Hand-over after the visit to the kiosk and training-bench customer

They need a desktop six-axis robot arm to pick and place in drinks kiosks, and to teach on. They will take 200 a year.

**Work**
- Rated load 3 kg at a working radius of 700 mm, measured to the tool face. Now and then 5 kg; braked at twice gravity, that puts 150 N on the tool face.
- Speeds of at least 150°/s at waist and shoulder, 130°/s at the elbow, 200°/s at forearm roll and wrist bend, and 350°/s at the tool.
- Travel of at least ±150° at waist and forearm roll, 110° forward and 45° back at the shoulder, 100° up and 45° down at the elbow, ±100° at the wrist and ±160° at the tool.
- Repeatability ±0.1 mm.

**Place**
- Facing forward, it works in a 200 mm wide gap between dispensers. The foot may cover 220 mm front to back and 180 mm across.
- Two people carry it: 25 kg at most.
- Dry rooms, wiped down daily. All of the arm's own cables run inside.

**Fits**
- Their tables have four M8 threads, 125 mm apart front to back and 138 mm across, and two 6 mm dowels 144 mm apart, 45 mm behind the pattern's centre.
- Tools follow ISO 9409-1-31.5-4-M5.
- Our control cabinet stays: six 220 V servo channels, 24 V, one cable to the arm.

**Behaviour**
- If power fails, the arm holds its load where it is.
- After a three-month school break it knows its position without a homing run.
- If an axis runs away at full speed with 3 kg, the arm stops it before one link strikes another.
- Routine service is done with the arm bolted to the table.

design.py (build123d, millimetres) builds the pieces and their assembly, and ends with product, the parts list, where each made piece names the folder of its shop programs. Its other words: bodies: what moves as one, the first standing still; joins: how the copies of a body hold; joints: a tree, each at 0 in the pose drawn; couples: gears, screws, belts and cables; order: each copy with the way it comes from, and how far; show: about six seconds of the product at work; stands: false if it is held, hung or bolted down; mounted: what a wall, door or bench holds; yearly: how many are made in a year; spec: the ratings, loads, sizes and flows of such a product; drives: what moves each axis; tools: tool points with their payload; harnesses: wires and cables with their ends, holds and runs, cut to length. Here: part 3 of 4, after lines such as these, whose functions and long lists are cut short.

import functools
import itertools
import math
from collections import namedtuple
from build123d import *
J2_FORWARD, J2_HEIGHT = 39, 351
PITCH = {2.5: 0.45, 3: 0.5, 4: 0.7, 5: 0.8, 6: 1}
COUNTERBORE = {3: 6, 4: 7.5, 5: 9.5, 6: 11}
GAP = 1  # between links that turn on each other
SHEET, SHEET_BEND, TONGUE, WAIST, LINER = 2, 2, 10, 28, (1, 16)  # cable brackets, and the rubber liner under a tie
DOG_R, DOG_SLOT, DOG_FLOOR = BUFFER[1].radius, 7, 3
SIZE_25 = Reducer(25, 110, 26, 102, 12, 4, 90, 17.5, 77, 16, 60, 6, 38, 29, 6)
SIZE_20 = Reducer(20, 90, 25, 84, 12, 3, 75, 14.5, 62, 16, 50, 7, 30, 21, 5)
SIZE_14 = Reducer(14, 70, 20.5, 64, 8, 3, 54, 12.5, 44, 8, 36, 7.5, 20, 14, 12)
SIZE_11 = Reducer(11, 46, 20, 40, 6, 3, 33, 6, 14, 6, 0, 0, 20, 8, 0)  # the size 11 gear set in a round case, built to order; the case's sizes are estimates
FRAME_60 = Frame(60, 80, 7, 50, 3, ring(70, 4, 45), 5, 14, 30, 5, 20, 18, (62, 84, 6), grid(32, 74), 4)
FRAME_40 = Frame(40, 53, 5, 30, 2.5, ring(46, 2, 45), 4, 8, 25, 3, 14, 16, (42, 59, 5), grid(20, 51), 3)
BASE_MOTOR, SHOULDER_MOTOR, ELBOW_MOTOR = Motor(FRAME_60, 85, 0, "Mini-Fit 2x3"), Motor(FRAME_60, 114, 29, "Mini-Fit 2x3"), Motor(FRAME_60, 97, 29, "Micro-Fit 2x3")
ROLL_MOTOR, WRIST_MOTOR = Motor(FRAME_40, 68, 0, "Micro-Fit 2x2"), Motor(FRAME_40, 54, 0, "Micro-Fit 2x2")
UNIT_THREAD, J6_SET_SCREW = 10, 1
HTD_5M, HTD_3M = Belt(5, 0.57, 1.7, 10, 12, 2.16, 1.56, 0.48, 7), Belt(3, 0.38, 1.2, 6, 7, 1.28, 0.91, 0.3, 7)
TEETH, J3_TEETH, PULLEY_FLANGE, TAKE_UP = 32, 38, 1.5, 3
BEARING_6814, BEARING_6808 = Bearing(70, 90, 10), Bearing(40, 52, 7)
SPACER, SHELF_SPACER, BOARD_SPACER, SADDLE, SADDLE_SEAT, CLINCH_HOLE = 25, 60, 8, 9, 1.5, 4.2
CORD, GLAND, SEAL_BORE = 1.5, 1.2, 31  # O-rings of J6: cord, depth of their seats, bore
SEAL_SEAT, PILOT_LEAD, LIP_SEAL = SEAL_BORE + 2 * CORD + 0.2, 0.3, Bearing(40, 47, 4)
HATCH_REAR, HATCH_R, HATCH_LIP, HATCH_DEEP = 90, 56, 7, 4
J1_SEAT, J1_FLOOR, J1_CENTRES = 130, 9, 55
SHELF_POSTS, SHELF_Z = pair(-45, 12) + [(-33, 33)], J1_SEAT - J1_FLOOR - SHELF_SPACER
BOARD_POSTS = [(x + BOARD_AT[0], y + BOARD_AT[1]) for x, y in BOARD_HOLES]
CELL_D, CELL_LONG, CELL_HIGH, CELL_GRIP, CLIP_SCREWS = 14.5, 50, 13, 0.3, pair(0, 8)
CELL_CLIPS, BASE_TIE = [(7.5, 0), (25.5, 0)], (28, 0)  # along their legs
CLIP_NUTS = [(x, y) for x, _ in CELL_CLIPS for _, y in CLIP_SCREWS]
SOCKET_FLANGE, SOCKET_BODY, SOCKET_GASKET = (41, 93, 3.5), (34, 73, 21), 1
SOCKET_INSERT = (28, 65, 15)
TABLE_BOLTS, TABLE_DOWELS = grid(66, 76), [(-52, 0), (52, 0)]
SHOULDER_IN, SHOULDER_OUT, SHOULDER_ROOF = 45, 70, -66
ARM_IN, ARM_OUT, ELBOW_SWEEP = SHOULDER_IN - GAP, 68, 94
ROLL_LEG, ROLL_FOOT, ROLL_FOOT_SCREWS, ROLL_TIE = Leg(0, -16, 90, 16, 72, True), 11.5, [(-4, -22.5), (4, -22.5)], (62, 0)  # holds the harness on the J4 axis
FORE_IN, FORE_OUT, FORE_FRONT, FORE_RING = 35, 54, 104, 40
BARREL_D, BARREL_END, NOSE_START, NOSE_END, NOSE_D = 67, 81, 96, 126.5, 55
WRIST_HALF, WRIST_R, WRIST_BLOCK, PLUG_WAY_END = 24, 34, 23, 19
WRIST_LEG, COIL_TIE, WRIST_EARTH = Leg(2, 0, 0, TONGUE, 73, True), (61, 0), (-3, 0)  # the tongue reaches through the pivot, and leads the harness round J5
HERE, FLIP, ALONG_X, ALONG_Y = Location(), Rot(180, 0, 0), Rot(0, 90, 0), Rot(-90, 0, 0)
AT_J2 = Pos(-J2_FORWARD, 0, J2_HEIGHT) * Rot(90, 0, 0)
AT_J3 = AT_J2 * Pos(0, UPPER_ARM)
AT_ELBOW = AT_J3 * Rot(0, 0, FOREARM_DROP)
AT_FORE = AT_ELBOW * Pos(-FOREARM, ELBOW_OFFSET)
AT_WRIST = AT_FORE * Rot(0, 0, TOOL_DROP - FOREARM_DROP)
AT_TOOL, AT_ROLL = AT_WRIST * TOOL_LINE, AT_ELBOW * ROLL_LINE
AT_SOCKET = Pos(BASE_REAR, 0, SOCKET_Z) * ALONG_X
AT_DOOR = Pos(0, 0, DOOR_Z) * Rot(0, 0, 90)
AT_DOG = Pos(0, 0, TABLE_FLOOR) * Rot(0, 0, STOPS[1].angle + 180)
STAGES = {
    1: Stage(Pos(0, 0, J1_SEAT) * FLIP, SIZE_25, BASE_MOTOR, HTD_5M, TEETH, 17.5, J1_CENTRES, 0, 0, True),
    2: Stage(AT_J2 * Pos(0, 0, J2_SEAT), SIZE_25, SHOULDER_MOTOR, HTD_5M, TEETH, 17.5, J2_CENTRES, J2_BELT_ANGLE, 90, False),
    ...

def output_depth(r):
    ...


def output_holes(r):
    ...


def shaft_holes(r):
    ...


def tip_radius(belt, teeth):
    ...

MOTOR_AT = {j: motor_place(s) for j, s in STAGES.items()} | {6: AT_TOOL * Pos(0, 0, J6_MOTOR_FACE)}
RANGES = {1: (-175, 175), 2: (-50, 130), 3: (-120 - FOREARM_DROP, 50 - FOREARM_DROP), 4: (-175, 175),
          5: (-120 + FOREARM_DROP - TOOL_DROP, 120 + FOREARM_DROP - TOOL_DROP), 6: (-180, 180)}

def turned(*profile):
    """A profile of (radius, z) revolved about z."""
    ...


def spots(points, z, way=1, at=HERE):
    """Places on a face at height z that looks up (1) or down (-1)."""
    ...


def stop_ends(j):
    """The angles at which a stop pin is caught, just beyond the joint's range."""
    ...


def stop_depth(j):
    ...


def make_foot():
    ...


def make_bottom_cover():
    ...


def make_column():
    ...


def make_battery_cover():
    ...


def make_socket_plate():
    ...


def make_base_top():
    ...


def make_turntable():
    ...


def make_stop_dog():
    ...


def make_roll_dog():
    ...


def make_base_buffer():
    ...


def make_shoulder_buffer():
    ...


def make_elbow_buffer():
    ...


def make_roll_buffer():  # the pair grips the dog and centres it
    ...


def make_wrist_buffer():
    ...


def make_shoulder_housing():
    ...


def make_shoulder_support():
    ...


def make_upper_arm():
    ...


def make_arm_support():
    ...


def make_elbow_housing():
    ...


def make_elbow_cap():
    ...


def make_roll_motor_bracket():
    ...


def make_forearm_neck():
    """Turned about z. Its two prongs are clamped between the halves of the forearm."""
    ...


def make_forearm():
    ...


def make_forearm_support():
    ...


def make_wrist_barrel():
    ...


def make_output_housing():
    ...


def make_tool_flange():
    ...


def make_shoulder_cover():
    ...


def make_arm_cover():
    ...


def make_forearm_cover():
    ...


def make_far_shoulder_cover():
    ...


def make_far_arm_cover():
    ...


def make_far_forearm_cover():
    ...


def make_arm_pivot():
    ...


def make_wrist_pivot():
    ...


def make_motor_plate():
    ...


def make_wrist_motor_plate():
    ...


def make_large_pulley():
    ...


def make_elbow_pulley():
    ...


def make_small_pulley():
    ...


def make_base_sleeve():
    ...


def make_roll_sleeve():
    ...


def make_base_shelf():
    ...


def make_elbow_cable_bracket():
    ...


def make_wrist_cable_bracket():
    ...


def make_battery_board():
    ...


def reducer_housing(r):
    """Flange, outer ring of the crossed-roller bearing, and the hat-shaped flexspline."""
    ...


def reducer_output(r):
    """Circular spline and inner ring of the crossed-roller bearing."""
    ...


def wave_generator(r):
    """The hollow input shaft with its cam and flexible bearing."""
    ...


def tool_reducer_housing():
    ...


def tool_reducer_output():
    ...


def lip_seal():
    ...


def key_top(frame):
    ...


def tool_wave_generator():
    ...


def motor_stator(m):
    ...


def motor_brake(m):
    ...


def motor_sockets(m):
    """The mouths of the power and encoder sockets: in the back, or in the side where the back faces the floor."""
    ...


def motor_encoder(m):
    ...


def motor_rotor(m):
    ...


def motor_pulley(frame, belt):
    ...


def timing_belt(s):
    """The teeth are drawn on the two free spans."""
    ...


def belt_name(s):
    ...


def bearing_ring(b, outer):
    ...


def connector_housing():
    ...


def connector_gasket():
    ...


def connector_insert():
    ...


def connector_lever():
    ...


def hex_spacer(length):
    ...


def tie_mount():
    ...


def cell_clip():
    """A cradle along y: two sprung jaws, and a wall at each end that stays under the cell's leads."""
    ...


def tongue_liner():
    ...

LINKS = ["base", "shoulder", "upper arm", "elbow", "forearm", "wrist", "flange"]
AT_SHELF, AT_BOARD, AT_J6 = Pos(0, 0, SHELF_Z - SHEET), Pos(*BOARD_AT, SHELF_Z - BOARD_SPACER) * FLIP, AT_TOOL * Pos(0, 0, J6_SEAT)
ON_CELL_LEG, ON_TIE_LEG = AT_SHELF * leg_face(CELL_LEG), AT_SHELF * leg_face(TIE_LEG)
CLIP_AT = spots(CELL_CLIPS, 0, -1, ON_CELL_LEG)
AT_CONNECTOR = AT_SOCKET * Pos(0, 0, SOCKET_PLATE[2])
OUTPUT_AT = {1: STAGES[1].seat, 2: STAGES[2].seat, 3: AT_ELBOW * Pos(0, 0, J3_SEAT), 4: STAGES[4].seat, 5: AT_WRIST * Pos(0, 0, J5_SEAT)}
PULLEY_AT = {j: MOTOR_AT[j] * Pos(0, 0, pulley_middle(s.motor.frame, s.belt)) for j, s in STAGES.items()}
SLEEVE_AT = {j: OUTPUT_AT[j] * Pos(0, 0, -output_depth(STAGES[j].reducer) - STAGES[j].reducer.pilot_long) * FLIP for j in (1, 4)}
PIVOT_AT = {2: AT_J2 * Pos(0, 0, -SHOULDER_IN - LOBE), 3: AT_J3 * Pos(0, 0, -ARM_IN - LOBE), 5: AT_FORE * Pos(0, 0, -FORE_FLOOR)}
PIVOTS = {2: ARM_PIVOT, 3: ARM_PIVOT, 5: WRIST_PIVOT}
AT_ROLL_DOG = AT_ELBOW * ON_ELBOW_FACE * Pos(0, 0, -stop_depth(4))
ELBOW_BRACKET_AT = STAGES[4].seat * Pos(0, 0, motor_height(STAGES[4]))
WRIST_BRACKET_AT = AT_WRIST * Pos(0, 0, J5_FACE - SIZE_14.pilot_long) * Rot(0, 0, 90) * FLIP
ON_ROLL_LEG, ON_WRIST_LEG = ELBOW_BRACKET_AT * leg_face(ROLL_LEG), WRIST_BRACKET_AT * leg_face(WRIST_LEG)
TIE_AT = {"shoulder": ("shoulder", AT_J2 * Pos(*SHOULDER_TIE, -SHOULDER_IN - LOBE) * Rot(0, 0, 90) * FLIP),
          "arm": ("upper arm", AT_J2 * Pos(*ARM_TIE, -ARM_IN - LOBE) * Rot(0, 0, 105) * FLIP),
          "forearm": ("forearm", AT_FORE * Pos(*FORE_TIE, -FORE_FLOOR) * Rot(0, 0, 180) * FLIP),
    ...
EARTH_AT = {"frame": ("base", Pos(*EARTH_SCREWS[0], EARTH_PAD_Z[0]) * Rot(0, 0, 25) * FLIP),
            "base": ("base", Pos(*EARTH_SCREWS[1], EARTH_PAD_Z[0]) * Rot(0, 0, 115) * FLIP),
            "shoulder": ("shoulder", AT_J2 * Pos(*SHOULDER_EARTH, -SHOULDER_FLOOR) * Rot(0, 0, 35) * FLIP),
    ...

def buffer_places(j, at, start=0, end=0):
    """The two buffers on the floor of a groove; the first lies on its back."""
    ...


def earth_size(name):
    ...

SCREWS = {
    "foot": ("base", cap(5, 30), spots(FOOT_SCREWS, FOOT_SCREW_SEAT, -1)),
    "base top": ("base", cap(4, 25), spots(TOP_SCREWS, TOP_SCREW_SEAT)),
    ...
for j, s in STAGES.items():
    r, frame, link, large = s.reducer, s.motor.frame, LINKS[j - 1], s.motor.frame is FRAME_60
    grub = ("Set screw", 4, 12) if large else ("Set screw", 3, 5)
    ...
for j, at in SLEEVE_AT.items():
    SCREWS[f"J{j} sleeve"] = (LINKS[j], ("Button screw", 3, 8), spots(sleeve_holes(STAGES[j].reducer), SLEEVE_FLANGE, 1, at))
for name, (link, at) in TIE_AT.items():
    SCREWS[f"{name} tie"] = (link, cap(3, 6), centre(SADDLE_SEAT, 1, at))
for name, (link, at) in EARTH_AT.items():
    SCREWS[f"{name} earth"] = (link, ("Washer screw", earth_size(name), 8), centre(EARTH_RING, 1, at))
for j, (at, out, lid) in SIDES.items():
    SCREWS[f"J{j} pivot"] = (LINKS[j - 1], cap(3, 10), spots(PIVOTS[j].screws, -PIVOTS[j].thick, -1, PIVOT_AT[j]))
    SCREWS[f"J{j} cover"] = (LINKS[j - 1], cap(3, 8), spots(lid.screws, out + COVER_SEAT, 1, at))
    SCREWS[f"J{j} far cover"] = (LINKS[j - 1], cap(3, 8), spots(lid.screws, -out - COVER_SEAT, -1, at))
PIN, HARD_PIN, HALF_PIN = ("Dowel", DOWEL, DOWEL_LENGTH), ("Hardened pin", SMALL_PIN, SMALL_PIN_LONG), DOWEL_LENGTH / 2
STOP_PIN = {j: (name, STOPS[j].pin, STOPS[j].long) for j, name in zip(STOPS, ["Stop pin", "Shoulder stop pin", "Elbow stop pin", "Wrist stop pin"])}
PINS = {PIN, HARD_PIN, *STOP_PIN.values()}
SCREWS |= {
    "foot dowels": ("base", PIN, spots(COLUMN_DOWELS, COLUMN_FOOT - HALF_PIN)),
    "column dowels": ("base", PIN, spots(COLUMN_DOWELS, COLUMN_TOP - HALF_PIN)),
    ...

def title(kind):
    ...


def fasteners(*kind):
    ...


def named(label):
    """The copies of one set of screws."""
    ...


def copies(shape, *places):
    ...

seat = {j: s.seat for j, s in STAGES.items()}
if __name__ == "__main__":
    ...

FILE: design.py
    belts = {j: s.seat * Pos(0, 0, s.high) * Rot(0, 0, s.angle) * timing_belt(s) for j, s in STAGES.items()}
    races = {j: at * Pos(0, 0, PIVOTS[j].long) for j, at in PIVOT_AT.items()}
    assembly = Compound(children=[
        HERE * make_foot(),  # Foot plate-1
        Pos(0, 0, HATCH_DEEP - SHEET) * make_bottom_cover(),  # Bottom cover-1
        HERE * make_column(),  # Base column-1
        AT_DOOR * make_battery_cover(),  # Battery cover-1
        HERE * make_base_top(),  # Base top-1
        AT_SOCKET * make_socket_plate(),  # Connector plate-1
        AT_CONNECTOR * connector_gasket(),  # Connector gasket-1
        AT_CONNECTOR * connector_housing(),  # Connector housing-1
        AT_CONNECTOR * connector_insert(),  # Connector insert-1
        AT_CONNECTOR * connector_lever(),  # Connector lever-1
        AT_SHELF * make_base_shelf(),  # Base shelf-1
        AT_BOARD * make_battery_board(),  # Battery board-1
        *copies(turned((1.5, 0), (CLINCH_HOLE / 2, 0), (CLINCH_HOLE / 2, BOARD_SPACER), (1.5, BOARD_SPACER)), *spots(BOARD_POSTS, SHEET, -1, AT_SHELF)),  # Board standoff
        *copies(turned((1.5, -0.9), (CLINCH_HOLE / 2, -0.9), (CLINCH_HOLE / 2, 0), (3.15, 0), (3.15, 1.5), (1.5, 1.5)),
                *spots(CLIP_NUTS, SHEET, 1, ON_CELL_LEG), *spots([BASE_TIE], SHEET, 1, ON_TIE_LEG), *spots([ROLL_TIE], SHEET, 1, ON_ROLL_LEG),
                *spots([COIL_TIE], SHEET, 1, ON_WRIST_LEG)),  # Clinch nut
        *copies(cell_clip(), *CLIP_AT),  # Cell clip
        *copies(Cylinder(CELL_D / 2, CELL_LONG), *[at * Pos(0, 0, CELL_HIGH) * ALONG_Y for at in CLIP_AT]),  # Encoder cell
        *copies(hex_spacer(SPACER), *spots(FRAME_60.slots, FRAME_60.plate[2] + SPACER, -1, MOTOR_AT[1])),  # Hex spacer
        *copies(hex_spacer(SHELF_SPACER), *spots(SHELF_POSTS, J1_SEAT - J1_FLOOR, -1)),  # Shelf spacer
        HERE * make_turntable(),  # Turntable-1
        AT_DOG * Pos(DOG_R, 0) * make_stop_dog(),  # Stop dog-1
        *copies(make_base_buffer(), *buffer_places(1, AT_DOG)),  # Base buffer
        *copies(make_shoulder_buffer(), *buffer_places(2, AT_J2 * Pos(0, 0, -SHOULDER_IN - stop_depth(2)), *stop_ends(2))),  # Shoulder buffer
        *copies(make_elbow_buffer(), *buffer_places(3, AT_J3 * Pos(0, 0, -ARM_IN - stop_depth(3)), *stop_ends(3))),  # Elbow buffer
        AT_ROLL_DOG * make_roll_dog(),  # Roll dog-1
        *copies(make_roll_buffer(), *buffer_places(4, AT_ROLL_DOG)),  # Roll buffer
        *copies(make_wrist_buffer(), *buffer_places(5, AT_FORE * Pos(0, 0, -WRIST_HALF - GAP - stop_depth(5)), *stop_ends(5))),  # Wrist buffer
        SLEEVE_AT[1] * make_base_sleeve(),  # Base sleeve-1
        AT_J2 * make_shoulder_housing(),  # Shoulder housing-1

        AT_J2 * make_shoulder_support(),  # Shoulder support-1
        *copies(turned((0, 0.8), (6.5, 0.8), (6.5, 0), (COUNTERBORE[6] / 2 + 0.1, 0), (COUNTERBORE[6] / 2 + 0.1, -3.5), (5, -4), (4.3, -4), (4.3, -0.4), (0, -0.4)),
                *spots(TABLE_BOLTS, J2_HEIGHT + SHOULDER_ROOF)),  # Blanking plug
        AT_J2 * Pos(0, 0, SHOULDER_OUT) * make_shoulder_cover(),  # Shoulder cover-1
        AT_J2 * Pos(0, 0, -SHOULDER_OUT) * make_far_shoulder_cover(),  # Far shoulder cover-1
        AT_J2 * make_upper_arm(),  # Upper arm-1
        AT_J2 * make_arm_support(),  # Arm support-1
        AT_J2 * Pos(0, 0, ARM_OUT) * make_arm_cover(),  # Arm cover-1
        AT_J2 * Pos(0, 0, -ARM_OUT) * make_far_arm_cover(),  # Far arm cover-1
        AT_ELBOW * make_elbow_housing(),  # Elbow housing-1
        AT_ELBOW * make_elbow_cap(),  # Elbow cap-1
        seat[4] * make_roll_motor_bracket(),  # Roll motor bracket-1
        ELBOW_BRACKET_AT * make_elbow_cable_bracket(),  # Elbow cable bracket-1
        AT_FORE * ALONG_X * make_forearm_neck(),  # Forearm neck-1
        SLEEVE_AT[4] * make_roll_sleeve(),  # Roll sleeve-1
        AT_FORE * make_forearm(),  # Forearm-1
        AT_FORE * make_forearm_support(),  # Forearm support-1
        AT_FORE * Pos(0, 0, FORE_OUT) * make_forearm_cover(),  # Forearm cover-1
        AT_FORE * Pos(0, 0, -FORE_OUT) * make_far_forearm_cover(),  # Far forearm cover-1
        AT_WRIST * make_wrist_barrel(),  # Wrist barrel-1
        WRIST_BRACKET_AT * make_wrist_cable_bracket(),  # Wrist cable bracket-1
        ON_WRIST_LEG * Pos(WAIST, 0, SHEET / 2) * ALONG_X * tongue_liner(),  # Tie liner-1
        AT_TOOL * Pos(0, 0, NOSE_END - LIP_SEAL.wide) * lip_seal(),  # Output seal-1
        AT_TOOL * make_output_housing(),  # Output housing-1
        AT_TOOL * make_tool_flange(),  # Tool flange-1
        *copies(make_arm_pivot(), PIVOT_AT[2], PIVOT_AT[3]),  # Arm pivot
        PIVOT_AT[5] * make_wrist_pivot(),  # Wrist pivot-1
        *copies(bearing_ring(BEARING_6814, True), races[2], races[3]),  # Arm bearing outer ring
        *copies(bearing_ring(BEARING_6814, False), races[2], races[3]),  # Arm bearing inner ring
        races[5] * bearing_ring(BEARING_6808, True),  # Wrist bearing outer ring-1
        races[5] * bearing_ring(BEARING_6808, False),  # Wrist bearing inner ring-1
        *copies(tie_mount(), *[at for _, at in TIE_AT.values()]),  # Tie mount
        *copies(reducer_housing(SIZE_25), seat[1], seat[2]),  # Reducer 25 flexspline
        *copies(reducer_output(SIZE_25), OUTPUT_AT[1], OUTPUT_AT[2]),  # Reducer 25 output
        *copies(wave_generator(SIZE_25), seat[1], seat[2]),  # Reducer 25 wave generator
        seat[3] * reducer_housing(SIZE_20),  # Reducer 20 flexspline-1
        OUTPUT_AT[3] * reducer_output(SIZE_20),  # Reducer 20 output-1
        seat[3] * wave_generator(SIZE_20),  # Reducer 20 wave generator-1
        *copies(reducer_housing(SIZE_14), seat[4], seat[5]),  # Reducer 14 flexspline
        *copies(reducer_output(SIZE_14), OUTPUT_AT[4], OUTPUT_AT[5]),  # Reducer 14 output
        *copies(wave_generator(SIZE_14), seat[4], seat[5]),  # Reducer 14 wave generator
        AT_J6 * tool_reducer_housing(),  # Reducer 11 circular spline-1
        AT_J6 * tool_reducer_output(),  # Reducer 11 output-1
        AT_J6 * tool_wave_generator(),  # Reducer 11 wave generator-1
        AT_J6 * Pos(0, 0, -GLAND / 2) * Torus((SEAL_BORE + CORD) / 2, CORD / 2),  # Reducer seal-1
        MOTOR_AT[6] * Pos(0, 0, GLAND / 2) * Torus((SEAL_BORE + CORD) / 2, CORD / 2),  # Motor seal-1
        MOTOR_AT[1] * motor_stator(BASE_MOTOR),  # Base motor stator-1
        MOTOR_AT[1] * motor_rotor(BASE_MOTOR),  # Base motor rotor-1
        MOTOR_AT[1] * motor_encoder(BASE_MOTOR),  # Base motor encoder-1
        MOTOR_AT[2] * motor_stator(SHOULDER_MOTOR),  # Shoulder motor stator-1
        MOTOR_AT[2] * motor_rotor(SHOULDER_MOTOR),  # Shoulder motor rotor-1
        MOTOR_AT[2] * motor_brake(SHOULDER_MOTOR),  # Shoulder motor brake-1
        MOTOR_AT[2] * motor_encoder(SHOULDER_MOTOR),  # Shoulder motor encoder-1
        MOTOR_AT[3] * motor_stator(ELBOW_MOTOR),  # Elbow motor stator-1
        MOTOR_AT[3] * motor_rotor(ELBOW_MOTOR),  # Elbow motor rotor-1
        MOTOR_AT[3] * motor_brake(ELBOW_MOTOR),  # Elbow motor brake-1
        MOTOR_AT[3] * motor_encoder(ELBOW_MOTOR),  # Elbow motor encoder-1
        *copies(motor_stator(ROLL_MOTOR), MOTOR_AT[4], MOTOR_AT[5]),  # Roll motor stator
        *copies(motor_rotor(ROLL_MOTOR), MOTOR_AT[4], MOTOR_AT[5]),  # Roll motor rotor
        *copies(motor_encoder(ROLL_MOTOR), MOTOR_AT[4], MOTOR_AT[5]),  # Roll motor encoder
        MOTOR_AT[6] * motor_stator(WRIST_MOTOR),  # Wrist motor stator-1
        MOTOR_AT[6] * motor_rotor(WRIST_MOTOR),  # Wrist motor rotor-1
        MOTOR_AT[6] * motor_encoder(WRIST_MOTOR),  # Wrist motor encoder-1
        *copies(make_motor_plate(), MOTOR_AT[1], MOTOR_AT[2], MOTOR_AT[3]),  # Motor plate
        MOTOR_AT[5] * make_wrist_motor_plate(),  # Wrist motor plate-1
        *copies(motor_pulley(FRAME_60, HTD_5M), PULLEY_AT[1], PULLEY_AT[2], PULLEY_AT[3]),  # Large motor pulley
        *copies(motor_pulley(FRAME_40, HTD_3M), PULLEY_AT[4], PULLEY_AT[5]),  # Small motor pulley
        *copies(make_large_pulley(), seat[1], seat[2]),  # Large pulley
        seat[3] * make_elbow_pulley(),  # Elbow pulley-1
        *copies(make_small_pulley(), seat[4], seat[5]),  # Small pulley
        belts[1],  # J1 belt-1
        belts[2],  # J2 belt-1
        belts[3],  # J3 belt-1
        belts[4],  # J4 belt-1
        belts[5],  # J5 belt-1
        *fasteners(*PIN),  # Dowel
        *fasteners(*HARD_PIN),  # Hardened pin
        *fasteners(*STOP_PIN[1]),  # Stop pin
        *fasteners(*STOP_PIN[2]),  # Shoulder stop pin
        *fasteners(*STOP_PIN[3]),  # Elbow stop pin
        *fasteners(*STOP_PIN[5]),  # Wrist stop pin
        *fasteners("Button screw", 3, 8),  # Button screw M3x8
        *fasteners("Button screw", 4, 12),  # Button screw M4x12
        *fasteners("Lock screw", 2.5, 20),  # Lock screw M2.5x20
        *fasteners("Lock screw", 4, 12),  # Lock screw M4x12
        *fasteners("Screw", 3, 6),  # Screw M3x6
        *fasteners("Screw", 3, 8),  # Screw M3x8
        *fasteners("Screw", 3, 10),  # Screw M3x10
        *fasteners("Screw", 3, 12),  # Screw M3x12
        *fasteners("Screw", 3, 14),  # Screw M3x14
        *fasteners("Screw", 3, 16),  # Screw M3x16
        *fasteners("Screw", 3, 20),  # Screw M3x20
        *fasteners("Screw", 3, 25),  # Screw M3x25
        *fasteners("Screw", 3, 30),  # Screw M3x30
        *fasteners("Screw", 4, 10),  # Screw M4x10
        *fasteners("Screw", 4, 14),  # Screw M4x14
        *fasteners("Screw", 4, 16),  # Screw M4x16
        *fasteners("Screw", 4, 20),  # Screw M4x20
        *fasteners("Screw", 4, 25),  # Screw M4x25
        *fasteners("Screw", 4, 35),  # Screw M4x35
        *fasteners("Screw", 5, 12),  # Screw M5x12
        *fasteners("Screw", 5, 16),  # Screw M5x16
        *fasteners("Screw", 5, 30),  # Screw M5x30
        *fasteners("Screw", 6, 20),  # Screw M6x20
        *fasteners("Set screw", 3, 5),  # Set screw M3x5
        *fasteners("Set screw", 4, 12),  # Set screw M4x12
        *fasteners("Washer screw", 3, 8),  # Washer screw M3x8
        *fasteners("Washer screw", 3, 12),  # Washer screw M3x12
        *fasteners("Washer screw", 4, 8),  # Washer screw M4x8
        *fasteners("Washer screw", 4, 14),  # Washer screw M4x14
        *fasteners("Washer screw", 4, 35),  # Washer screw M4x35
    ])


# ================================================================ the product
def point(at, *local):
    return [round(v, 3) for v in (at * Pos(*local or (0, 0, 0))).position]


def way(at, *local):
    return [round(v, 6) for v in (at * Pos(*local or (0, 0, 1))).position - at.position]


def put(names, at=HERE, travel=0):
    """A step that brings the copies down the z axis of a place; a negative travel comes from below it."""
    names = [names] if isinstance(names, str) else names
    return {"put": names, "from": way(at, 0, 0, math.copysign(1, travel)), "travel": abs(travel)} if travel else {"put": names}


def fasten(label):
    _, kind, places = SCREWS[label]
    if kind[0] == "Set screw" or label == "battery cover":
        return [put(name, place, 15) for name, place in zip(named(label), places)]
    return [put(named(label), places[0], kind[2] + 2)]


REDUCER = {1: "Reducer 25 {}-1", 2: "Reducer 25 {}-2", 3: "Reducer 20 {}-1", 4: "Reducer 14 {}-1", 5: "Reducer 14 {}-2", 6: "Reducer 11 {}-1"}
MOTOR = {1: "Base motor {}-1", 2: "Shoulder motor {}-1", 3: "Elbow motor {}-1", 4: "Roll motor {}-1", 5: "Roll motor {}-2", 6: "Wrist motor {}-1"}
PLATE = {1: "Motor plate-1", 2: "Motor plate-2", 3: "Motor plate-3", 4: "Roll motor bracket-1", 5: "Wrist motor plate-1"}
DRIVER = {1: "Large motor pulley-1", 2: "Large motor pulley-2", 3: "Large motor pulley-3", 4: "Small motor pulley-1", 5: "Small motor pulley-2"}
DRIVEN = {1: "Large pulley-1", 2: "Large pulley-2", 3: "Elbow pulley-1", 4: "Small pulley-1", 5: "Small pulley-2"}
RACE = {2: "Arm bearing {} ring-1", 3: "Arm bearing {} ring-2", 5: "Wrist bearing {} ring-1"}
SUPPORT = {2: ("Shoulder support-1", "Arm pivot-1"), 3: ("Arm support-1", "Arm pivot-2"), 5: ("Forearm support-1", "Wrist pivot-1")}
BUFFERS = {j: [f"{name} buffer-1", f"{name} buffer-2"] for j, name in enumerate(["Base", "Shoulder", "Elbow", "Roll", "Wrist"], 1)}
MOUNT = {name: f"Tie mount-{k}" for k, name in enumerate(TIE_AT, 1)}
LIDS = {2: "shoulder", 3: "arm", 5: "forearm"}
BRAKED = (2, 3)
# Ratio of the reducer (one more than its name says where the circular spline turns), rated and peak N m, degrees a second.
# Each torque is the lesser of the reducer's rating (size 25: 87 / 204, size 20: 52 / 107, size 14: 10 / 30) and of 95 per cent of what the motor
# gives through belt and gear after the drag of the reducer's seals (0.49, 0.32 and 0.075 N m at its input). J1's drive limits its peak.
DUTY = {1: (101, 75, 143, 176), 2: (101, 75, 204, 176), 3: (101, 42, 107, 148), 4: (81, 10, 30, 237), 5: (81, 10, 30, 237), 6: (-50, 3.5, 8.3, 400)}
AXIS_AT = {1: Pos(0, 0, J1_SEAT + 17), 2: AT_J2, 3: AT_J3, 4: STAGES[4].seat * Pos(0, 0, -14), 5: AT_FORE, 6: AT_J6 * Pos(0, 0, 17)}


def several(name, first, last):
    return [f"{name}-{k}" for k in range(first, last + 1)]


def motor_case(j):
    return [MOTOR[j].format(part) for part in ["stator", "encoder"] + ["brake"] * (j in BRAKED)]


def fit_reducer(j):
    at = STAGES[j].seat
    unit = [REDUCER[j].format(part) for part in ("flexspline", "output", "wave generator")]
    pulley = [put(DRIVEN[j], at, 30), *fasten(f"J{j} pulley")]
    if STAGES[j].reducer is SIZE_14:
        return [{"group": f"J{j} reducer", "steps": [put(unit), *pulley]}, put(f"@J{j} reducer", at, -130), *fasten(f"J{j} flange")]
    return [put(unit, at, -130), *fasten(f"J{j} flange"), *pulley]


def fit_motor(j):
    """The endless belt is hung round the motor's pulley on the bench, and slides onto the reducer's flangeless pulley as the motor goes in.
    The plate is then pulled along its slots with a spring balance and screwed down."""
    at = MOTOR_AT[j]
    steps = [put(motor_case(j) + [MOTOR[j].format("rotor")]), put(PLATE[j], at, 40), *fasten(f"J{j} motor"),
             put(DRIVER[j], at, 30), *fasten(f"J{j} key"), {"put": [f"J{j} belt-1"], "in_place": "wound"}]
    return [{"group": f"J{j} motor", "steps": steps}, put(f"@J{j} motor", STAGES[j].seat, 140), *fasten(f"J{j} plate")]


def fit_mount(name):
    return [put(MOUNT[name], TIE_AT[name][1], 90 if name == "elbow" else 30), *fasten(f"{name} tie")]


def pinned(piece):
    """Pins are pressed into the loose piece on the bench, so that no press force passes through a reducer's bearing."""
    return [put(piece), *[step for label, holder in PINNED.items() if holder == piece for step in fasten(label)]]


def fit_pinned(piece, at, travel):
    group = "pinned " + piece.removesuffix("-1").lower()
    return [{"group": group, "steps": pinned(piece)}, put(f"@{group}", at, travel)]


def fit_lugs(*names):
    """Each earth screw goes in through its ring, once the harness lies in place."""
    return [step for name in names for step in fasten(f"{name} earth")]


def close_fork(j):
    """The bearing covers the output screws, so it follows them. Its compound cures with the pivot in place."""
    at, (support, journal) = PIVOT_AT[j], SUPPORT[j]
    return [put([RACE[j].format("outer"), RACE[j].format("inner")], at, -30),
            {"group": f"J{j} support", "steps": [put(support), put(BUFFERS[j], at, 20)]}, put(f"@J{j} support", at, -60), *fasten(f"J{j} support"),
            put(journal, at, -50), *fasten(f"J{j} pivot")]


def threads(points, z, direction, size):
    return [{"male": False, "d": size, "pitch": PITCH[size], "from": [x, y, z], "to": [x, y, z + direction * UNIT_THREAD]} for x, y in points]


def set_screw_thread(frame, outside, z):
    return [{"male": False, "d": frame.slot_screw, "pitch": PITCH[frame.slot_screw], "from": [outside, 0, z], "to": [key_top(frame), 0, z]}]


SILVER = "anodised aluminium"
MACHINED = {"Foot plate": "foot", "Base column": "column", "Base top": "base_top", "Connector plate": "socket_plate"} | {
    name: name.lower().replace(" ", "_") for name in [
        "Bottom cover", "Battery cover", "Turntable", "Shoulder housing", "Shoulder support", "Shoulder cover", "Far shoulder cover", "Upper arm", "Arm support", "Arm cover", "Far arm cover",
        "Elbow housing", "Elbow cap", "Roll motor bracket", "Forearm neck", "Forearm", "Forearm support", "Forearm cover", "Far forearm cover", "Wrist barrel",
        "Output housing", "Tool flange", "Arm pivot", "Wrist pivot", "Motor plate", "Wrist motor plate", "Large pulley", "Elbow pulley", "Small pulley"]}
pieces = {name: {"folder": folder, "material": "aluminium 6061-T6", "finish": SILVER} for name, folder in MACHINED.items()}
for name in ("Shoulder cover", "Far shoulder cover", "Arm cover", "Far arm cover", "Forearm cover", "Far forearm cover"):
    pieces[name] |= {"material": "ABS", "finish": "light grey plastic"}
for name in ("Base shelf", "Elbow cable bracket", "Wrist cable bracket"):
    pieces[name] = {"folder": name.lower().replace(" ", "_"), "material": "galvanised steel DX51D", "finish": "zinc steel"}
for name in ("Base sleeve", "Roll sleeve"):
    pieces[name] = {"folder": name.lower().replace(" ", "_"), "material": "acetal (POM)", "finish": "white plastic"}
for name in ("Base buffer", "Shoulder buffer", "Elbow buffer", "Roll buffer", "Wrist buffer"):
    pieces[name] = {"folder": name.lower().replace(" ", "_"), "material": "rubber NBR", "finish": "black rubber"}
for name in ("Stop dog", "Roll dog"):
    pieces[name] = {"folder": name.lower().replace(" ", "_"), "material": "alloy steel 42CrMo4", "finish": "blackened steel"}
pieces["Battery board"] = {"folder": "battery_board", "material": "FR4"}


def bought(name, finish, material, grams, tapped_holes=None):
    return {"bought": name, "finish": finish, "material": material, "grams": grams} | ({"threads": tapped_holes} if tapped_holes else {})


for r, ratio, grams in ((SIZE_25, 100, (720, 580, 300)), (SIZE_20, 100, (480, 390, 190)), (SIZE_14, 80, (270, 190, 90))):
    unit = f"strain wave reducer SHG-{r.size}-{ratio}-2UH-LW, hollow shaft, sealed, with crossed-roller bearing"
    holes = threads(output_holes(r), -output_depth(r), 1, r.screw)
    pieces[f"Reducer {r.size} flexspline"] = bought(unit, "blackened steel", "steel", grams[0])
    pieces[f"Reducer {r.size} output"] = bought(unit, "steel", "steel", grams[1], holes)
    pieces[f"Reducer {r.size} wave generator"] = bought(unit, "steel", "steel", grams[2], None if r is SIZE_14 else threads(shaft_holes(r), r.stub, -1, 3))
unit = "strain wave reducer size 11, 50:1, cup type, with crossed-roller bearing, round case and 8 mm keyed bore to order"
pieces["Reducer 11 circular spline"] = bought(unit, "blackened steel", "steel", 130)
pieces["Reducer 11 output"] = bought(unit, "steel", "steel", 80, threads(output_holes(SIZE_11), output_depth(SIZE_11), -1, 3))
pieces["Reducer 11 wave generator"] = bought(unit, "steel", "steel", 35, set_screw_thread(FRAME_40, SIZE_11.shaft / 2, J6_SET_SCREW))
for name, m, rating, grams in (("Base", BASE_MOTOR, "400 W 1.27 Nm", (760, 290, 80)), ("Shoulder", SHOULDER_MOTOR, "400 W 1.27 Nm", (760, 310, 80)),
                               ("Elbow", ELBOW_MOTOR, "200 W 0.64 Nm", (520, 220, 80)), ("Roll", ROLL_MOTOR, "100 W 0.32 Nm", (290, 100, 40)),
                               ("Wrist", WRIST_MOTOR, "50 W 0.16 Nm", (200, 70, 40))):
    unit = f"AC servo motor {m.frame.side} mm 220 V {rating} 3000 rpm (5000 at most), shaft seal, multi-turn absolute encoder" + (", 24 V brake" if m.brake else "")
    pieces[f"{name} motor stator"] = bought(unit, "black paint", "steel", grams[0])
    pieces[f"{name} motor rotor"] = bought(unit, "steel", "steel", grams[1])
    pieces[f"{name} motor encoder"] = bought(unit, "dark grey plastic", "PBT-GF30", grams[2])
    if m.brake:
        pieces[f"{name} motor brake"] = bought(unit, "grey paint", "steel", 350)
for name, frame, belt, grams in (("Large", FRAME_60, HTD_5M, 70), ("Small", FRAME_40, HTD_3M, 18)):
    pieces[f"{name} motor pulley"] = bought(f"flanged timing pulley HTD {TEETH}-{belt.pitch}M, keyed bore {frame.shaft}", "aluminium", "aluminium", grams,
                                            set_screw_thread(frame, tip_radius(belt, TEETH), 0))
for j, s in STAGES.items():
    pieces[f"J{j} belt"] = bought(belt_name(s), "black rubber", "rubber CR", round(s.belt.pitch * s.belt.wide * (s.centres + 70) / 700))
unit = "heavy-duty connector size 10B, bulkhead housing with one lever, 75 crimp contacts 10 A 250 V and a leading earth contact"
pieces |= {
    "Connector housing": bought(unit, "dark grey paint", "aluminium", 75),
    "Connector insert": bought(unit, "light grey plastic", "PC", 70),
    "Connector gasket": bought(unit, "black rubber", "rubber NBR", 2),
    "Connector lever": bought(unit, "zinc steel", "steel", 30),
    "Arm bearing outer ring": bought("ball bearing 6814-2RS 70x90x10", "steel", "steel", 85),
    "Arm bearing inner ring": bought("ball bearing 6814-2RS 70x90x10", "steel", "steel", 50),
    "Wrist bearing outer ring": bought("ball bearing 6808-2RS 40x52x7", "steel", "steel", 21),
    "Wrist bearing inner ring": bought("ball bearing 6808-2RS 40x52x7", "steel", "steel", 12),
    "Tie liner": bought("silicone sleeving 6 x 1, 16 long", "black rubber", "silicone", 0.5),
    "Output seal": bought("rotary shaft lip seal G 40x47x4", "black rubber", "rubber NBR", 3),
    "Tie mount": bought("screw-on cable tie mount 16 x 10", "white plastic", "PA6", 1),
    "Cell clip": bought("screw-on snap clip for an AA cell, with end walls", "black plastic", "PA6", 2) | {"flexible": True},
    "Encoder cell": bought("lithium cell ER14505 3.6 V 2.4 Ah, not rechargeable, with leads", "#1c78c8 plastic", "steel", 19),
    "Blanking plug": bought("push-in blanking plug for an 11 mm hole", "light grey plastic", "LDPE", 0.2),
    "Board standoff": {"bought": f"STANDOFF M3x{BOARD_SPACER}"},
    "Clinch nut": {"bought": "CLINCH M3"},
    "Reducer seal": {"bought": f"ORING {SEAL_BORE}x{CORD}"},
    "Motor seal": {"bought": f"ORING {SEAL_BORE}x{CORD}"},
}
for name, length, grams in (("Hex spacer", SPACER, 10), ("Shelf spacer", SHELF_SPACER, 25)):
    pieces[name] = bought(f"hex spacer M4 x {length}, male-female", "zinc steel", "steel", grams,
                          threads([(0, 0)], length, -1, 4) + [{"male": True, "d": 4, "pitch": PITCH[4], "from": [0, 0, 0], "to": [0, 0, -8]}])
for _, kind, _ in SCREWS.values():
    form, size, length = kind
    if washer := {"Washer screw": "serrated washer", "Lock screw": "serrated safety washer of the head's size"}.get(form):
        pieces[title(kind)] = bought(f"socket cap screw with captive {washer} M{size} x {length}", "steel", "steel", size / 2,
                                     [{"male": True, "d": size, "pitch": PITCH[size], "from": [0, 0, 0], "to": [0, 0, -length]}])
    elif kind in PINS - {PIN}:
        pieces[form] = bought(f"hardened dowel pin ISO 8734 {size} m6 x {length}", "steel", "steel", round(0.00617 * size ** 2 * length, 1))
    else:
        standard = {"Screw": "ISO4762 M", "Button screw": "ISO7380 M", "Set screw": "ISO4026 M", "Dowel": "ISO2338 "}[form]
        pieces[title(kind)] = {"bought": f"{standard}{size}x{length}", "finish": "zinc steel"}

bodies = {
    "base": ["Foot plate-1", "Base column-1", "Base top-1"],
    "shoulder": ["Turntable-1", "Stop dog-1", *BUFFERS[1], *BUFFERS[2], "Base sleeve-1", "Shoulder housing-1", *several("Blanking plug", 1, 4)],
    "upper arm": ["Upper arm-1", *BUFFERS[3]],
    "elbow": ["Elbow housing-1", "Elbow cap-1", "Roll dog-1", *BUFFERS[4], "Elbow cable bracket-1", "Clinch nut-6"],
    "forearm": ["Forearm neck-1", "Roll sleeve-1", "Forearm-1", *BUFFERS[5]],
    "wrist": ["Wrist barrel-1", "Wrist cable bracket-1", "Tie liner-1", "Clinch nut-7", "Output housing-1", "Output seal-1", "Reducer seal-1", "Motor seal-1",
              REDUCER[6].format("circular spline"), *motor_case(6)],
    "flange": ["Tool flange-1", REDUCER[6].format("output")],
    "J6 motor": [MOTOR[6].format("rotor"), REDUCER[6].format("wave generator")],
}
for j in STAGES:
    bodies[LINKS[j - 1]] += [REDUCER[j].format("flexspline"), PLATE[j], f"J{j} belt-1", *motor_case(j)]
    bodies[LINKS[j]] += [REDUCER[j].format("output")]
    bodies[f"J{j} input"] = [REDUCER[j].format("wave generator"), DRIVEN[j]]
    bodies[f"J{j} motor"] = [MOTOR[j].format("rotor"), DRIVER[j]]
for j, lid in LIDS.items():
    bodies[LINKS[j - 1]] += [*SUPPORT[j], RACE[j].format("inner"), f"{lid.capitalize()} cover-1", f"Far {lid} cover-1"]
    bodies[LINKS[j]] += [RACE[j].format("outer")]
for name, (link, _) in TIE_AT.items():
    bodies[link] += [MOUNT[name]]
for label, (body, _, _) in SCREWS.items():
    bodies[body] += named(label)

joints, couples = [], []
for j, at in AXIS_AT.items():
    hinge = {"type": "hinge", "on": LINKS[j - 1], "axis": way(at)}
    joints += [hinge | {"name": f"J{j}", "moves": LINKS[j], "at": point(at), "range": RANGES[j]},
               hinge | {"name": f"J{j} motor", "moves": f"J{j} motor", "at": point(MOTOR_AT[j])}]
    couples += [{"follows": f"J{j} input" if j in STAGES else f"J{j} motor", "drive": f"J{j}", "ratio": DUTY[j][0], "unit": True,
                 "between": [REDUCER[j].format("wave generator"), REDUCER[j].format("output")]}]
    if j in STAGES:
        joints += [hinge | {"name": f"J{j} input", "moves": f"J{j} input", "at": point(STAGES[j].seat)}]
        couples += [{"follows": f"J{j} motor", "drive": f"J{j} input", "between": [DRIVER[j], DRIVEN[j]], "belt": f"J{j} belt-1"}]

PINNED = {"foot dowels": "Foot plate-1", "column dowels": "Base column-1", "table dowels": "Turntable-1", "J2 dowels": "Shoulder housing-1", "J3 dowels": "Upper arm-1",
          "J5 dowels": "Forearm-1", "J1 stop": "Base top-1", "J2 stop": "Upper arm-1", "J3 stop": "Elbow housing-1",
          "J5 stop": "Wrist barrel-1", "cross pin": "Forearm neck-1", "flange pin": "Tool flange-1"}
joins = [[pin, holder, "press"] for label, holder in PINNED.items() for pin in named(label)]
joins += [[RACE[j].format("outer"), hub, "glue"] for j, hub in ((2, "Upper arm-1"), (3, "Elbow housing-1"), (5, "Wrist barrel-1"))]
joins += [[name, "Base shelf-1", "press"] for name in several("Board standoff", 1, 4) + several("Clinch nut", 1, 5)]
joins += [["Clinch nut-6", "Elbow cable bracket-1", "press"], ["Clinch nut-7", "Wrist cable bracket-1", "press"]]
joins += [[name, "Shoulder housing-1", "press"] for name in several("Blanking plug", 1, 4)]
joins += [[f"Cell clip-{k}", f"Encoder cell-{k}", "clamp"] for k in (1, 2)]
joins += [[name, holder, "glue"] for j, holder in enumerate(["Turntable-1", SUPPORT[2][0], SUPPORT[3][0], "Elbow housing-1", SUPPORT[5][0]], 1) for name in BUFFERS[j]]
joins += [["Output seal-1", "Output housing-1", "press"], ["Tie liner-1", "Wrist cable bracket-1", "press"]]

order = [
    *pinned("Foot plate-1"), *fit_pinned("Base column-1", HERE, 30), *fasten("foot"),
    {"group": "base drive", "steps": [
        *pinned("Base top-1"), *fit_reducer(1), put(several("Hex spacer", 1, 4), HERE, -30), *fit_motor(1),
        put(several("Shelf spacer", 1, 3), HERE, -30),
        {"group": "shelf", "steps": [
            put("Base shelf-1"), put(several("Board standoff", 1, 4), HERE, 15), put(several("Clinch nut", 1, 4), ON_CELL_LEG, 10), put("Clinch nut-5", ON_TIE_LEG, 10),
            put(several("Cell clip", 1, 2), ON_CELL_LEG, -25), *fasten("cell clips"), *fit_mount("base")]},
        put("@shelf", HERE, -100), *fasten("shelf"), put("Battery board-1", AT_BOARD, 60), *fasten("board")]},
    put("@base drive", HERE, 120), *fasten("base top"), put(several("Encoder cell", 1, 2), ON_CELL_LEG, -45),
    put("Connector plate-1", AT_SOCKET, 20), *fasten("socket plate"),
    put(["Connector housing-1", "Connector insert-1", "Connector lever-1", "Connector gasket-1"], AT_SOCKET, 20),
    *[{"put": named("connector")[k::2], "path": [[13, 0, 0], [0, side, 0]]} for k, side in enumerate((-20, 20))],
    *fit_lugs("frame"),
    *fit_pinned("Turntable-1", HERE, 30), *fasten("J1 output"), put("Base sleeve-1", HERE, 110), *fasten("J1 sleeve"),
    put("Stop dog-1", HERE, 35), put(BUFFERS[1], HERE, 25),
    *fit_pinned("Shoulder housing-1", HERE, 30), put(named("shoulder"), HERE, 120), put(several("Blanking plug", 1, 4), HERE, 140),
    *fit_reducer(2), *fit_pinned("Upper arm-1", AT_J2, -150), *fasten("J2 output"), *close_fork(2), *fit_mount("shoulder"), *fit_motor(2),
    *fit_reducer(3), *fit_pinned("Elbow housing-1", AT_J3, -110), *fasten("J3 output"), *close_fork(3), *fit_mount("arm"), *fit_motor(3),
    *fit_reducer(4), *fit_motor(4), *fit_mount("elbow"),
    {"group": "elbow bracket", "steps": [put("Elbow cable bracket-1"), put("Clinch nut-6", ON_ROLL_LEG, 10), *fit_mount("roll")]},
    put("@elbow bracket", AT_ROLL, 90), *fasten("elbow bracket"), *fit_lugs("base", "shoulder", "arm", "elbow"),
    *fasten("J4 zero"), put(BUFFERS[4], AT_ROLL, -15), put("Roll dog-1", AT_ROLL, -15),
    *fit_pinned("Forearm neck-1", AT_ROLL, -30), *fasten("J4 output"), put("Roll sleeve-1", AT_ROLL, -130), *fasten("J4 sleeve"),
    *fit_pinned("Forearm-1", AT_FORE, 70), *fasten("forearm"),
    *fit_reducer(5), *fit_pinned("Wrist barrel-1", AT_FORE, -70), *fasten("J5 output"),
    {"group": "tool drive", "steps": [
        put(motor_case(6) + [MOTOR[6].format("rotor")]), put(REDUCER[6].format("wave generator"), AT_TOOL, 30), *fasten("J6 key"),
        put("Motor seal-1", AT_TOOL, 30), put("Output housing-1", AT_TOOL, 40), *fasten("J6 motor"), put("Reducer seal-1", AT_TOOL, 40),
        put([REDUCER[6].format("circular spline"), REDUCER[6].format("output")], AT_TOOL, 40), *fasten("J6 flange"), put("Output seal-1", AT_TOOL, 15)]},
    put("@tool drive", AT_TOOL, 70), *fasten("output housing"), *fit_pinned("Tool flange-1", AT_TOOL, 20), *fasten("J6 output"),
    {"group": "wrist bracket", "steps": [
        put("Wrist cable bracket-1"), put("Tie liner-1", WRIST_BRACKET_AT, 55), put("Clinch nut-7", ON_WRIST_LEG, 10), *fit_mount("coil")]},
    put("@wrist bracket", AT_FORE, -50), *fasten("wrist bracket"), *fit_lugs("wrist"),
    *close_fork(5), *fit_mount("forearm"), *fit_mount("loop"), *fit_motor(5), *fit_lugs("roll", "forearm", "loop"),
    put("Bottom cover-1", HERE, -20), *fasten("bottom cover"), put("Battery cover-1", AT_DOOR * ALONG_X, 20), *fasten("battery cover"),
    put("Elbow cap-1", AT_ROLL, 80), *fasten("cap top"), *fasten("cap rear"),
    *[step for j, lid in LIDS.items() for step in (put(f"{lid.capitalize()} cover-1", AT_J2, 40), *fasten(f"J{j} cover"),
                                                   put(f"Far {lid} cover-1", AT_J2, -40), *fasten(f"J{j} far cover"))],
]

# The control box holds the mains fuse and the drives' overcurrent trips, and feeds everything through the base connector:
#   motor phases  six 220 V servo channels; rated / peak amps: J1 and J2 2.8 / 8.4, J3 1.6 / 4.8, J4 and J5 1.1 / 3.3, J6 0.7 / 2.1
#   24 V          two brake relays, 0.3 A each, to the brakes of J2 and J3; the box's stop button cuts the servo supply and drops both relays
#   5 V           from each servo channel to the battery board, 0.1 A, beside a twisted pair for the RS-485 data and a wire for the screen
#   3.6 V         from the two cells through that board's diodes and fuse, 0.05 mA an encoder
#   encoders      from the board, four fine wires for 5 V and 3.6 V and one screened data pair each; they share no plug with the phases inside the arm
#   earth         from the connector's leading contact to a screw in the foot; from there an AWG18 bonding wire, lug to lug with no plug between, to every link
#                 up to the wrist (2.15 m, 0.05 ohm); and a wire to each motor. The two rings in which the bonding wire goes on have barrels for 1.5 to 2.5 mm2.
#                 Lug seats, threads, joint faces and the seat of the wrist's bracket are masked bare.
PHASES = {1: (2.8, "AWG20"), 2: (2.8, "AWG20"), 3: (1.6, "AWG22"), 4: (1.1, "AWG24"), 5: (1.1, "AWG24"), 6: (0.7, "AWG24")}
FEEDBACK = {"5V": ("red", 0.1), "0V": ("black", 0.1), "SD+": ("blue", 0.02), "SD-": ("violet", 0.02), "VBAT": ("orange", 0.001), "GND": ("grey", 0.001), "SCREEN": ("clear", 0)}
FROM_DRIVE, FIRST_SIGNAL = ["5V", "0V", "SD+", "SD-", "SCREEN"], 46  # three rows of the base connector stay empty between power and signals
DATA, BONDING = ["SD+", "SD-", "SCREEN"], "AWG18 green-yellow PTFE flex"
BASE_LAID, ARM_LAID, FORE_LAID, WRIST_LAID, LUGS_ON = (named(label)[0] for label in ("socket plate", "elbow bracket", "J5 plate", "wrist bracket", "loop earth"))
EARTHED = {"frame": "Foot plate-1", "base": "Foot plate-1", "shoulder": "Shoulder support-1", "arm": "Arm support-1", "elbow": "Elbow housing-1", "roll": "Elbow housing-1",
           "forearm": "Forearm support-1", "loop": "Forearm support-1", "wrist": "Wrist cable bracket-1"}
# The plug pairs where the harnesses part: what each lies on, its kind, its place (x points away from the base), and the step at which it is plugged.
PAIRS = {"arm power": (MOTOR[1].format("encoder"), "Mini-Fit 2x6", Pos(26, 38, 18) * Rot(90, 180, 0), ARM_LAID),
         "forearm power": ("Foot plate-1", "Micro-Fit 2x6", Pos(16, 51, 24) * Rot(90, 180, 0), ARM_LAID),
         "roll power": ("Elbow housing-1", "Micro-Fit 2x5", AT_ELBOW * Pos(22, 66, 0) * Rot(90, 0, 0), LUGS_ON),
         "roll signal 5": ("Elbow housing-1", "Micro-Fit 2x4", AT_ELBOW * Pos(22, 54, 24), LUGS_ON),
         "roll signal 6": ("Elbow housing-1", "Micro-Fit 2x4", AT_ELBOW * Pos(22, 52, -26), LUGS_ON),
         "wrist power": ("Forearm support-1", "Micro-Fit 2x2", AT_FORE * Pos(76, 15.5, -45), LUGS_ON),
         "wrist signal": ("Forearm support-1", "Micro-Fit 2x4", AT_FORE * Pos(76, 2, -45), LUGS_ON)}


def feedback_net(j, net):
    return net if net in ("VBAT", "GND") else f"J{j}_{net}"


def motor_end(name, after):
    j, signal = int(name[1]), name[0] == "E"
    m = STAGES[j].motor if j in STAGES else WRIST_MOTOR
    at = MOTOR_AT[j] * motor_sockets(m)[signal]
    return {name: {"on": MOTOR[j].format("encoder"), "by": "JST GH 7" if signal else m.plug, "at": point(at), "out": way(at), "row": way(at, 0, 1, 0), "after": after}}


def board_end(j):
    return {f"B{j}": {"board": "Battery board-1", "ref": f"J1{j}", "keyed": "numbered sleeve"}}


def pair_end(name, other, side, **words):
    on, kind, at, after = PAIRS[name]
    return {name: {"on": on, "by": kind, "mates": f"{other}.{name}", "at": point(at), "out": way(at, side, 0, 0), "row": way(at, 0, 1, 0), "after": after, **words}}


def earth_end(name):
    at, (lug,) = EARTH_AT[name][1], named(f"{name} earth")
    return {f"{name} earth": {"on": EARTHED[name], "by": f"ring M{earth_size(name)}", "at": point(at), "out": way(at, 1, 0, 0), "row": way(at), "after": lug}}


def bonding_wires(*names):
    return [["PE", f"{a} earth.1", f"{b} earth.1", BONDING] for a, b in zip(names, names[1:])]


def pins(end, first=1):
    return (f"{end}.{k}" for k in itertools.count(first))


def motor_wires(j, source, plug):
    amps, gauge = PHASES[j]
    cores = [(net, f"{gauge} {colour}", amps) for net, colour in (("U", "red"), ("V", "white"), ("W", "black"))] + [("PE", f"{gauge} green-yellow", 0)]
    cores += [("BRAKE+", "AWG24 brown", 0.3), ("BRAKE-", "AWG24 blue", 0.3)] * (j in BRAKED)
    return [[f"J{j}_{net}", next(source), next(plug), f"{size} PTFE flex 600 V", load] for net, size, load in cores]


def encoder_wires(j, start, end):
    return [[feedback_net(j, net), f"{start}.{pin}", f"{end}.{pin}", f"AWG28 {colour} PTFE flex 600 V", amps]
            for pin, (net, (colour, amps)) in enumerate(FEEDBACK.items(), 1) if net not in DATA]


def encoder_cable(j, start, end):
    """A miniature pair for torsion: 0.55 mm cores, a spiral screen with a contact at both ends, and a thin FEP jacket."""
    return {"kind": "2x0.05 screened twisted pair FEP robot cable", "d": 1.6, "from": start, "to": end,
            "cores": [[feedback_net(j, net), str(pin), str(pin), *core] for pin, (net, core) in enumerate(FEEDBACK.items(), 1) if net in DATA]}


def covered(cover, *via):
    return {"via": list(via), "cover": cover}


def hold(at, place, along, tie=None):
    return {"at": point(at, *place), "along": way(at, *along)} | ({"tie": tie} if tie else {})


def tied(name, bundle, **words):
    return {name: hold(TIE_AT[name][1], (0, 0, SADDLE + bundle / 2), (1, 0, 0), MOUNT[name]) | words}


def led(at, *places):
    return [point(at, *place) for place in places]


def merged(*parts):
    return {name: value for part in parts for name, value in part.items()}

# Crimped into the connector's insert on the bench, and fed in through the window, plugs first.
power, signals, to_board = pins("socket"), pins("socket", FIRST_SIGNAL), pins("drives")
onward = {1: pins("M1")} | dict.fromkeys((2, 3), pins("arm power")) | dict.fromkeys((4, 5, 6), pins("forearm power"))
base_harness = {
    "name": "Base", "after": BASE_LAID,
    "ends": merged({"socket": {"on": "Connector housing-1", "drawn": "Connector insert-1", "by": "heavy-duty 75", "amps": 10,
                               "at": point(AT_CONNECTOR, 0, 0, SOCKET_BODY[2] - SOCKET_INSERT[2]), "out": [-1, 0, 0], "row": [0, 1, 0]},
                    "drives": {"board": "Battery board-1", "ref": "J3"}},
                   earth_end("frame"), motor_end("M1", BASE_LAID), pair_end("arm power", "Arm", -1), pair_end("forearm power", "Arm", -1)),
    "holds": {"fork": hold(HERE, (74, 40, 44), (-0.8, 0, -0.6))},
    "runs": [["socket", 85, *led(HERE, (96, 6, 74), (92, 28, 60)), "fork"],
             ["fork", 49, "arm power"], ["fork", 58, "forearm power"],
             ["fork", 150, *led(HERE, (50, 37, 42), (25, 36, 41), (17, 20, 28), (16, 0, 27), (11, -19, 27), (2, -19, 19), (6, -12, 14)), "M1"],
             ["socket", 148, *led(HERE, (95, -4, 70), (92, -22, 48), (84, -38, 28), (55, -40, 17), (32, -38, 12)), "frame earth"],
             covered("twisted", "socket", 235, *led(HERE, (96, -6, 74), (92, -28, 60), (70, -40, 45), (30, -38, 36), (14, -15, 34), (11, 18, 32)), "drives")],
    "wires": [wire for j in DUTY for wire in motor_wires(j, power, onward[j])] + [["PE", "socket.PE", "frame earth.1", "AWG16 green-yellow"]]
    + [[feedback_net(j, net), next(signals), next(to_board), f"AWG26 {FEEDBACK[net][0]} PTFE flex", FEEDBACK[net][1]] for j in DUTY for net in FROM_DRIVE],
}
# Wires and pairs lie loose beside each other through J1 and J4, so that each twists alone, and in braid where they bend. They are tied with each joint at mid-range.
# A data pair bears 1250 degrees a metre each way and a driven bend of 12 mm, the bonding wire 2000 degrees, the other wires 2500 and more.
# The arm's harness is threaded up from the base. Its first tie lies on the J1 axis, which it follows for 165 mm.
source = dict.fromkeys((2, 3), pins("arm power")) | dict.fromkeys((4, 5, 6), pins("forearm power"))
target = {j: pins(f"M{j}") for j in (2, 3, 4)} | dict.fromkeys((5, 6), pins("roll power"))
BONDED, ROLL_PAIRS = ["base", "shoulder", "arm", "elbow"], ["roll power", "roll signal 5", "roll signal 6"]
ARM_ENCODERS = [(j, f"B{j}", f"roll signal {j}" if j > 4 else f"E{j}") for j in source]
arm_harness = {
    "name": "Arm", "after": ARM_LAID,
    "ends": merged(pair_end("arm power", "Base", 1), pair_end("forearm power", "Base", 1), *map(board_end, source), *map(earth_end, BONDED),
                   *[motor_end(f"{kind}{j}", ARM_LAID) for j in (2, 3, 4) for kind in "ME"],
                   *[pair_end(name, "Forearm", -1, keyed="numbered sleeve") for name in ROLL_PAIRS]),
    "holds": merged(tied("base", 9), tied("shoulder", 9), tied("arm", 7.5), tied("elbow", 6.5)),
    "runs": [
        ["base", 325, *led(HERE, (0, 0, 70), (0, 0, 125), (1, 0, 175), (-8, 1, 197), (-33, 5, 207)), *led(AT_J2, (-8, -128, -28), (-4, -105, -62)), "shoulder"],
        covered("braid", "shoulder", 300, *led(AT_J2, (-2, -33, -76), (0, -7, -58), (3, 8, -25), (14, 42, -6), (26, 75, -14), (28, 98, -42), (25, 122, -69)), "arm"),
        covered("braid", "arm", 162, *led(AT_J3, (8, -45, -78), (-2, -12, -75)), *led(AT_ELBOW, (-6, 20, -48)), "elbow"),
        ["base", 75, *led(HERE, (-4, 8, 12), (-10, 26, 11), (-2, 37, 16)), "arm power"],
        ["base", 95, *led(HERE, (-6, 8, 11), (-20, 28, 12), (-12, 48, 20)), "forearm power"],
        ["base", 60, *led(HERE, (-6, -5, 12), (-18, -20, 10)), "base earth"],
        *[["base", length, *led(HERE, place), f"B{j}"] for j, length, place in
          ((2, 65, (-10, 9, 13)), (3, 70, (-3, 16, 12)), (4, 70, (-10, 14, 12)), (5, 80, (-3, 21, 11)), (6, 80, (-10, 19, 11)))],
        ["shoulder", 115, *led(AT_J2, (10, -48, -78), (30, -58, -78), (39, -95, -80)), "M2"],
        ["shoulder", 135, *led(AT_J2, (10, -46, -79), (38, -54, -79), (54, -92, -79)), "E2"],
        ["shoulder", 95, *led(AT_J2, (12, -48, -74), (42, -48, -70), (46, -59, -60)), "shoulder earth"],
        ["arm", 120, *led(AT_J2, (28, 182, -75), (54, 174, -74), (64, 142, -68)), "M3"],
        ["arm", 125, *led(AT_J2, (27, 182, -77), (48, 170, -76), (51, 135, -68)), "E3"],
        ["arm", 85, *led(AT_J2, (25, 184, -72), (52, 192, -66)), "arm earth"],
        ["elbow", 120, *led(AT_ELBOW, (-2, 21, 6), (20, 19, 11), (48, 18, 8), (64, 10, -4)), "M4"],
        ["elbow", 135, *led(AT_ELBOW, (-2, 23, 7), (20, 23, 12), (50, 17, 12), (66, -2, 2)), "E4"],
        ["elbow", 100, *led(AT_ELBOW, (-10, 32, 14), (-12, 56, 15), (-28, 66, 19)), "elbow earth"],
        ["elbow", 90, *led(AT_ELBOW, (-11, 30, 10), (-12, 48, 14), (-6, 63, 6)), "roll power"],
        ["elbow", 75, *led(AT_ELBOW, (-10, 29, 9), (-10, 44, 16)), "roll signal 5"],
        ["elbow", 115, *led(AT_ELBOW, (-12, 29, 9), (-14, 48, 14), (-13, 60, 0), (-8, 56, -20)), "roll signal 6"]],
    "wires": [wire for j in source for wire in motor_wires(j, source[j], target[j])] + [wire for line in ARM_ENCODERS for wire in encoder_wires(*line)] + bonding_wires(*BONDED),
    "cables": [encoder_cable(*line) for line in ARM_ENCODERS],
}
# Tied on the J4 axis at the back of the elbow, and follows it for 155 mm. It parts under the elbow cap: its three plugs and its lug
# pass the motor bracket's hole and the J4 belt, so that the belt is changed with the harness left in its sleeve.
rolled = pins("roll power")
FORE_ENCODERS = [(5, "roll signal 5", "E5"), (6, "roll signal 6", "wrist signal")]
forearm_harness = {
    "name": "Forearm", "after": FORE_LAID,
    "ends": merged(*[pair_end(name, "Arm", 1, keyed="numbered sleeve") for name in ROLL_PAIRS], earth_end("roll"), earth_end("forearm"),
                   *[motor_end(name, FORE_LAID) for name in ("M5", "E5")],
                   pair_end("wrist power", "Wrist", -1, fitted_in_place=True), pair_end("wrist signal", "Wrist", -1, fitted_in_place=True)),
    "holds": merged(tied("roll", 5.5), tied("forearm", 5.5)),
    "runs": [
        ["roll", 285, *led(AT_ELBOW, (0, 44, 0), (-50, 44, 0), (-98, 44, 0)), *led(AT_FORE, (172, 0, -10), (164, -2, -36), (140, -14, -50)), "forearm"],
        ["roll", 50, *led(AT_ELBOW, (55, 50, 0), (46, 59, 0)), "roll power"],
        ["roll", 60, *led(AT_ELBOW, (58, 47, 12)), "roll signal 5"],
        ["roll", 60, *led(AT_ELBOW, (58, 47, -13)), "roll signal 6"],
        ["roll", 130, *led(AT_ELBOW, (54, 51, -5), (38, 62, -11), (5, 68, -15), (-28, 67, -20)), "roll earth"],
        ["forearm", 101, *led(AT_FORE, (76, -18, -50), (84, -10, -52), (118, -3, -52)), "M5"],
        ["forearm", 121, *led(AT_FORE, (74, -15, -54), (86, -5, -55), (118, -6, -54), (138, -7, -44)), "E5"],
        ["forearm", 55, *led(AT_FORE, (76, -17, -47), (84, -7, -44)), "forearm earth"],
        ["forearm", 110, *led(AT_FORE, (56, -26, -47), (40, -5, -45), (50, 13, -45)), "wrist power"],
        ["forearm", 85, *led(AT_FORE, (58, -22, -48), (45, -10, -45)), "wrist signal"]],
    "wires": motor_wires(5, rolled, pins("M5")) + motor_wires(6, rolled, pins("wrist power"))
    + [wire for line in FORE_ENCODERS for wire in encoder_wires(*line)] + bonding_wires("roll", "forearm"),
    "cables": [encoder_cable(*line) for line in FORE_ENCODERS],
}
# Plugged into the J6 motor on the bench, and drawn through the wrist as the tool drive goes in. Its lug and first tie go on while the fork is open.
# It is fast to the wrist all through the pivot, and crosses J5 in a flat coil under the far cover, which winds and unwinds like a clock spring.
wrist_harness = {
    "name": "Wrist", "after": WRIST_LAID,
    "ends": merged(pair_end("wrist power", "Forearm", 1), pair_end("wrist signal", "Forearm", 1), earth_end("loop"), earth_end("wrist"),
                   *[motor_end(name, MOTOR[6].format("encoder")) for name in ("M6", "E6")]),
    "holds": merged(tied("loop", 4.2, after=FORE_LAID), tied("coil", 4.2, after=FORE_LAID),
                    {"wrist": hold(ON_WRIST_LEG, (WAIST, 0, SHEET + LINER[0] + 2.1), (-1, 0, 0), "Tie liner-1")}),
    "runs": [["wrist power", 55, *led(AT_FORE, (104, 16, -50), (110, 23, -53)), "loop"], ["wrist signal", 80, *led(AT_FORE, (110, 5, -51), (120, 15, -53), (111, 26, -53)), "loop"],
             ["loop earth", 60, *led(AT_FORE, (128, 19, -45), (120, 29, -48)), "loop"],
             covered("braid", "loop", 210, *led(AT_FORE, (60, 27, -56), (25, 25, -62), (0, 26, -63), (-20, 20, -63), (-27, 4, -63), (-20, -11, -62), (-3, -16, -61), (11, -11, -59), (16, 1, -57)), "coil"),
             ["coil", 60, *led(AT_WRIST, (-11, 11, -56), (-11, 1, -49), (-3, -1, -38)), "wrist"],
             ["wrist", 40, *led(AT_WRIST, (-2, -2, -12), (-11, 1, -5)), "M6"], ["wrist", 41, "E6"], ["wrist", 43, *led(AT_WRIST, (7, -6, -12), (15, -12, -3)), "wrist earth"]],
    "wires": motor_wires(6, pins("wrist power"), pins("M6")) + encoder_wires(6, "wrist signal", "E6") + bonding_wires("loop", "wrist"),
    "cables": [encoder_cable(6, "wrist signal", "E6")],
}
harnesses = [base_harness, arm_harness, forearm_harness, wrist_harness,
             {"name": "J1 encoder", "after": named("board")[0], "ends": board_end(1) | motor_end("E1", named("board")[0]),
              "runs": [["B1", 49, "E1"]], "wires": encoder_wires(1, "B1", "E1"), "cables": [encoder_cable(1, "B1", "E1")]}]
for k, (at, side) in enumerate(zip(CLIP_AT, (1, -1)), 1):
    harnesses += [{"name": f"Cell lead {k}", "after": f"Encoder cell-{k}",
                   "ends": {"cell": {"on": f"Encoder cell-{k}", "by": "lead", "at": point(at, 0, side * CELL_LONG / 2, CELL_HIGH), "out": way(at, 0, side, 0)},
                            "board": {"board": "Battery board-1", "ref": f"J{k}"}},
                   "runs": [["cell", 50 + 5 * k, *led(at, (-6, side * 30, 20)), *led(HERE, (side * 18 - 3, 63, 54)), "board"]],
                   "wires": [[f"CELL{k}", "cell.1", "board.1", "AWG26 red"], ["GND", "cell.2", "board.2", "AWG26 black"]]}]
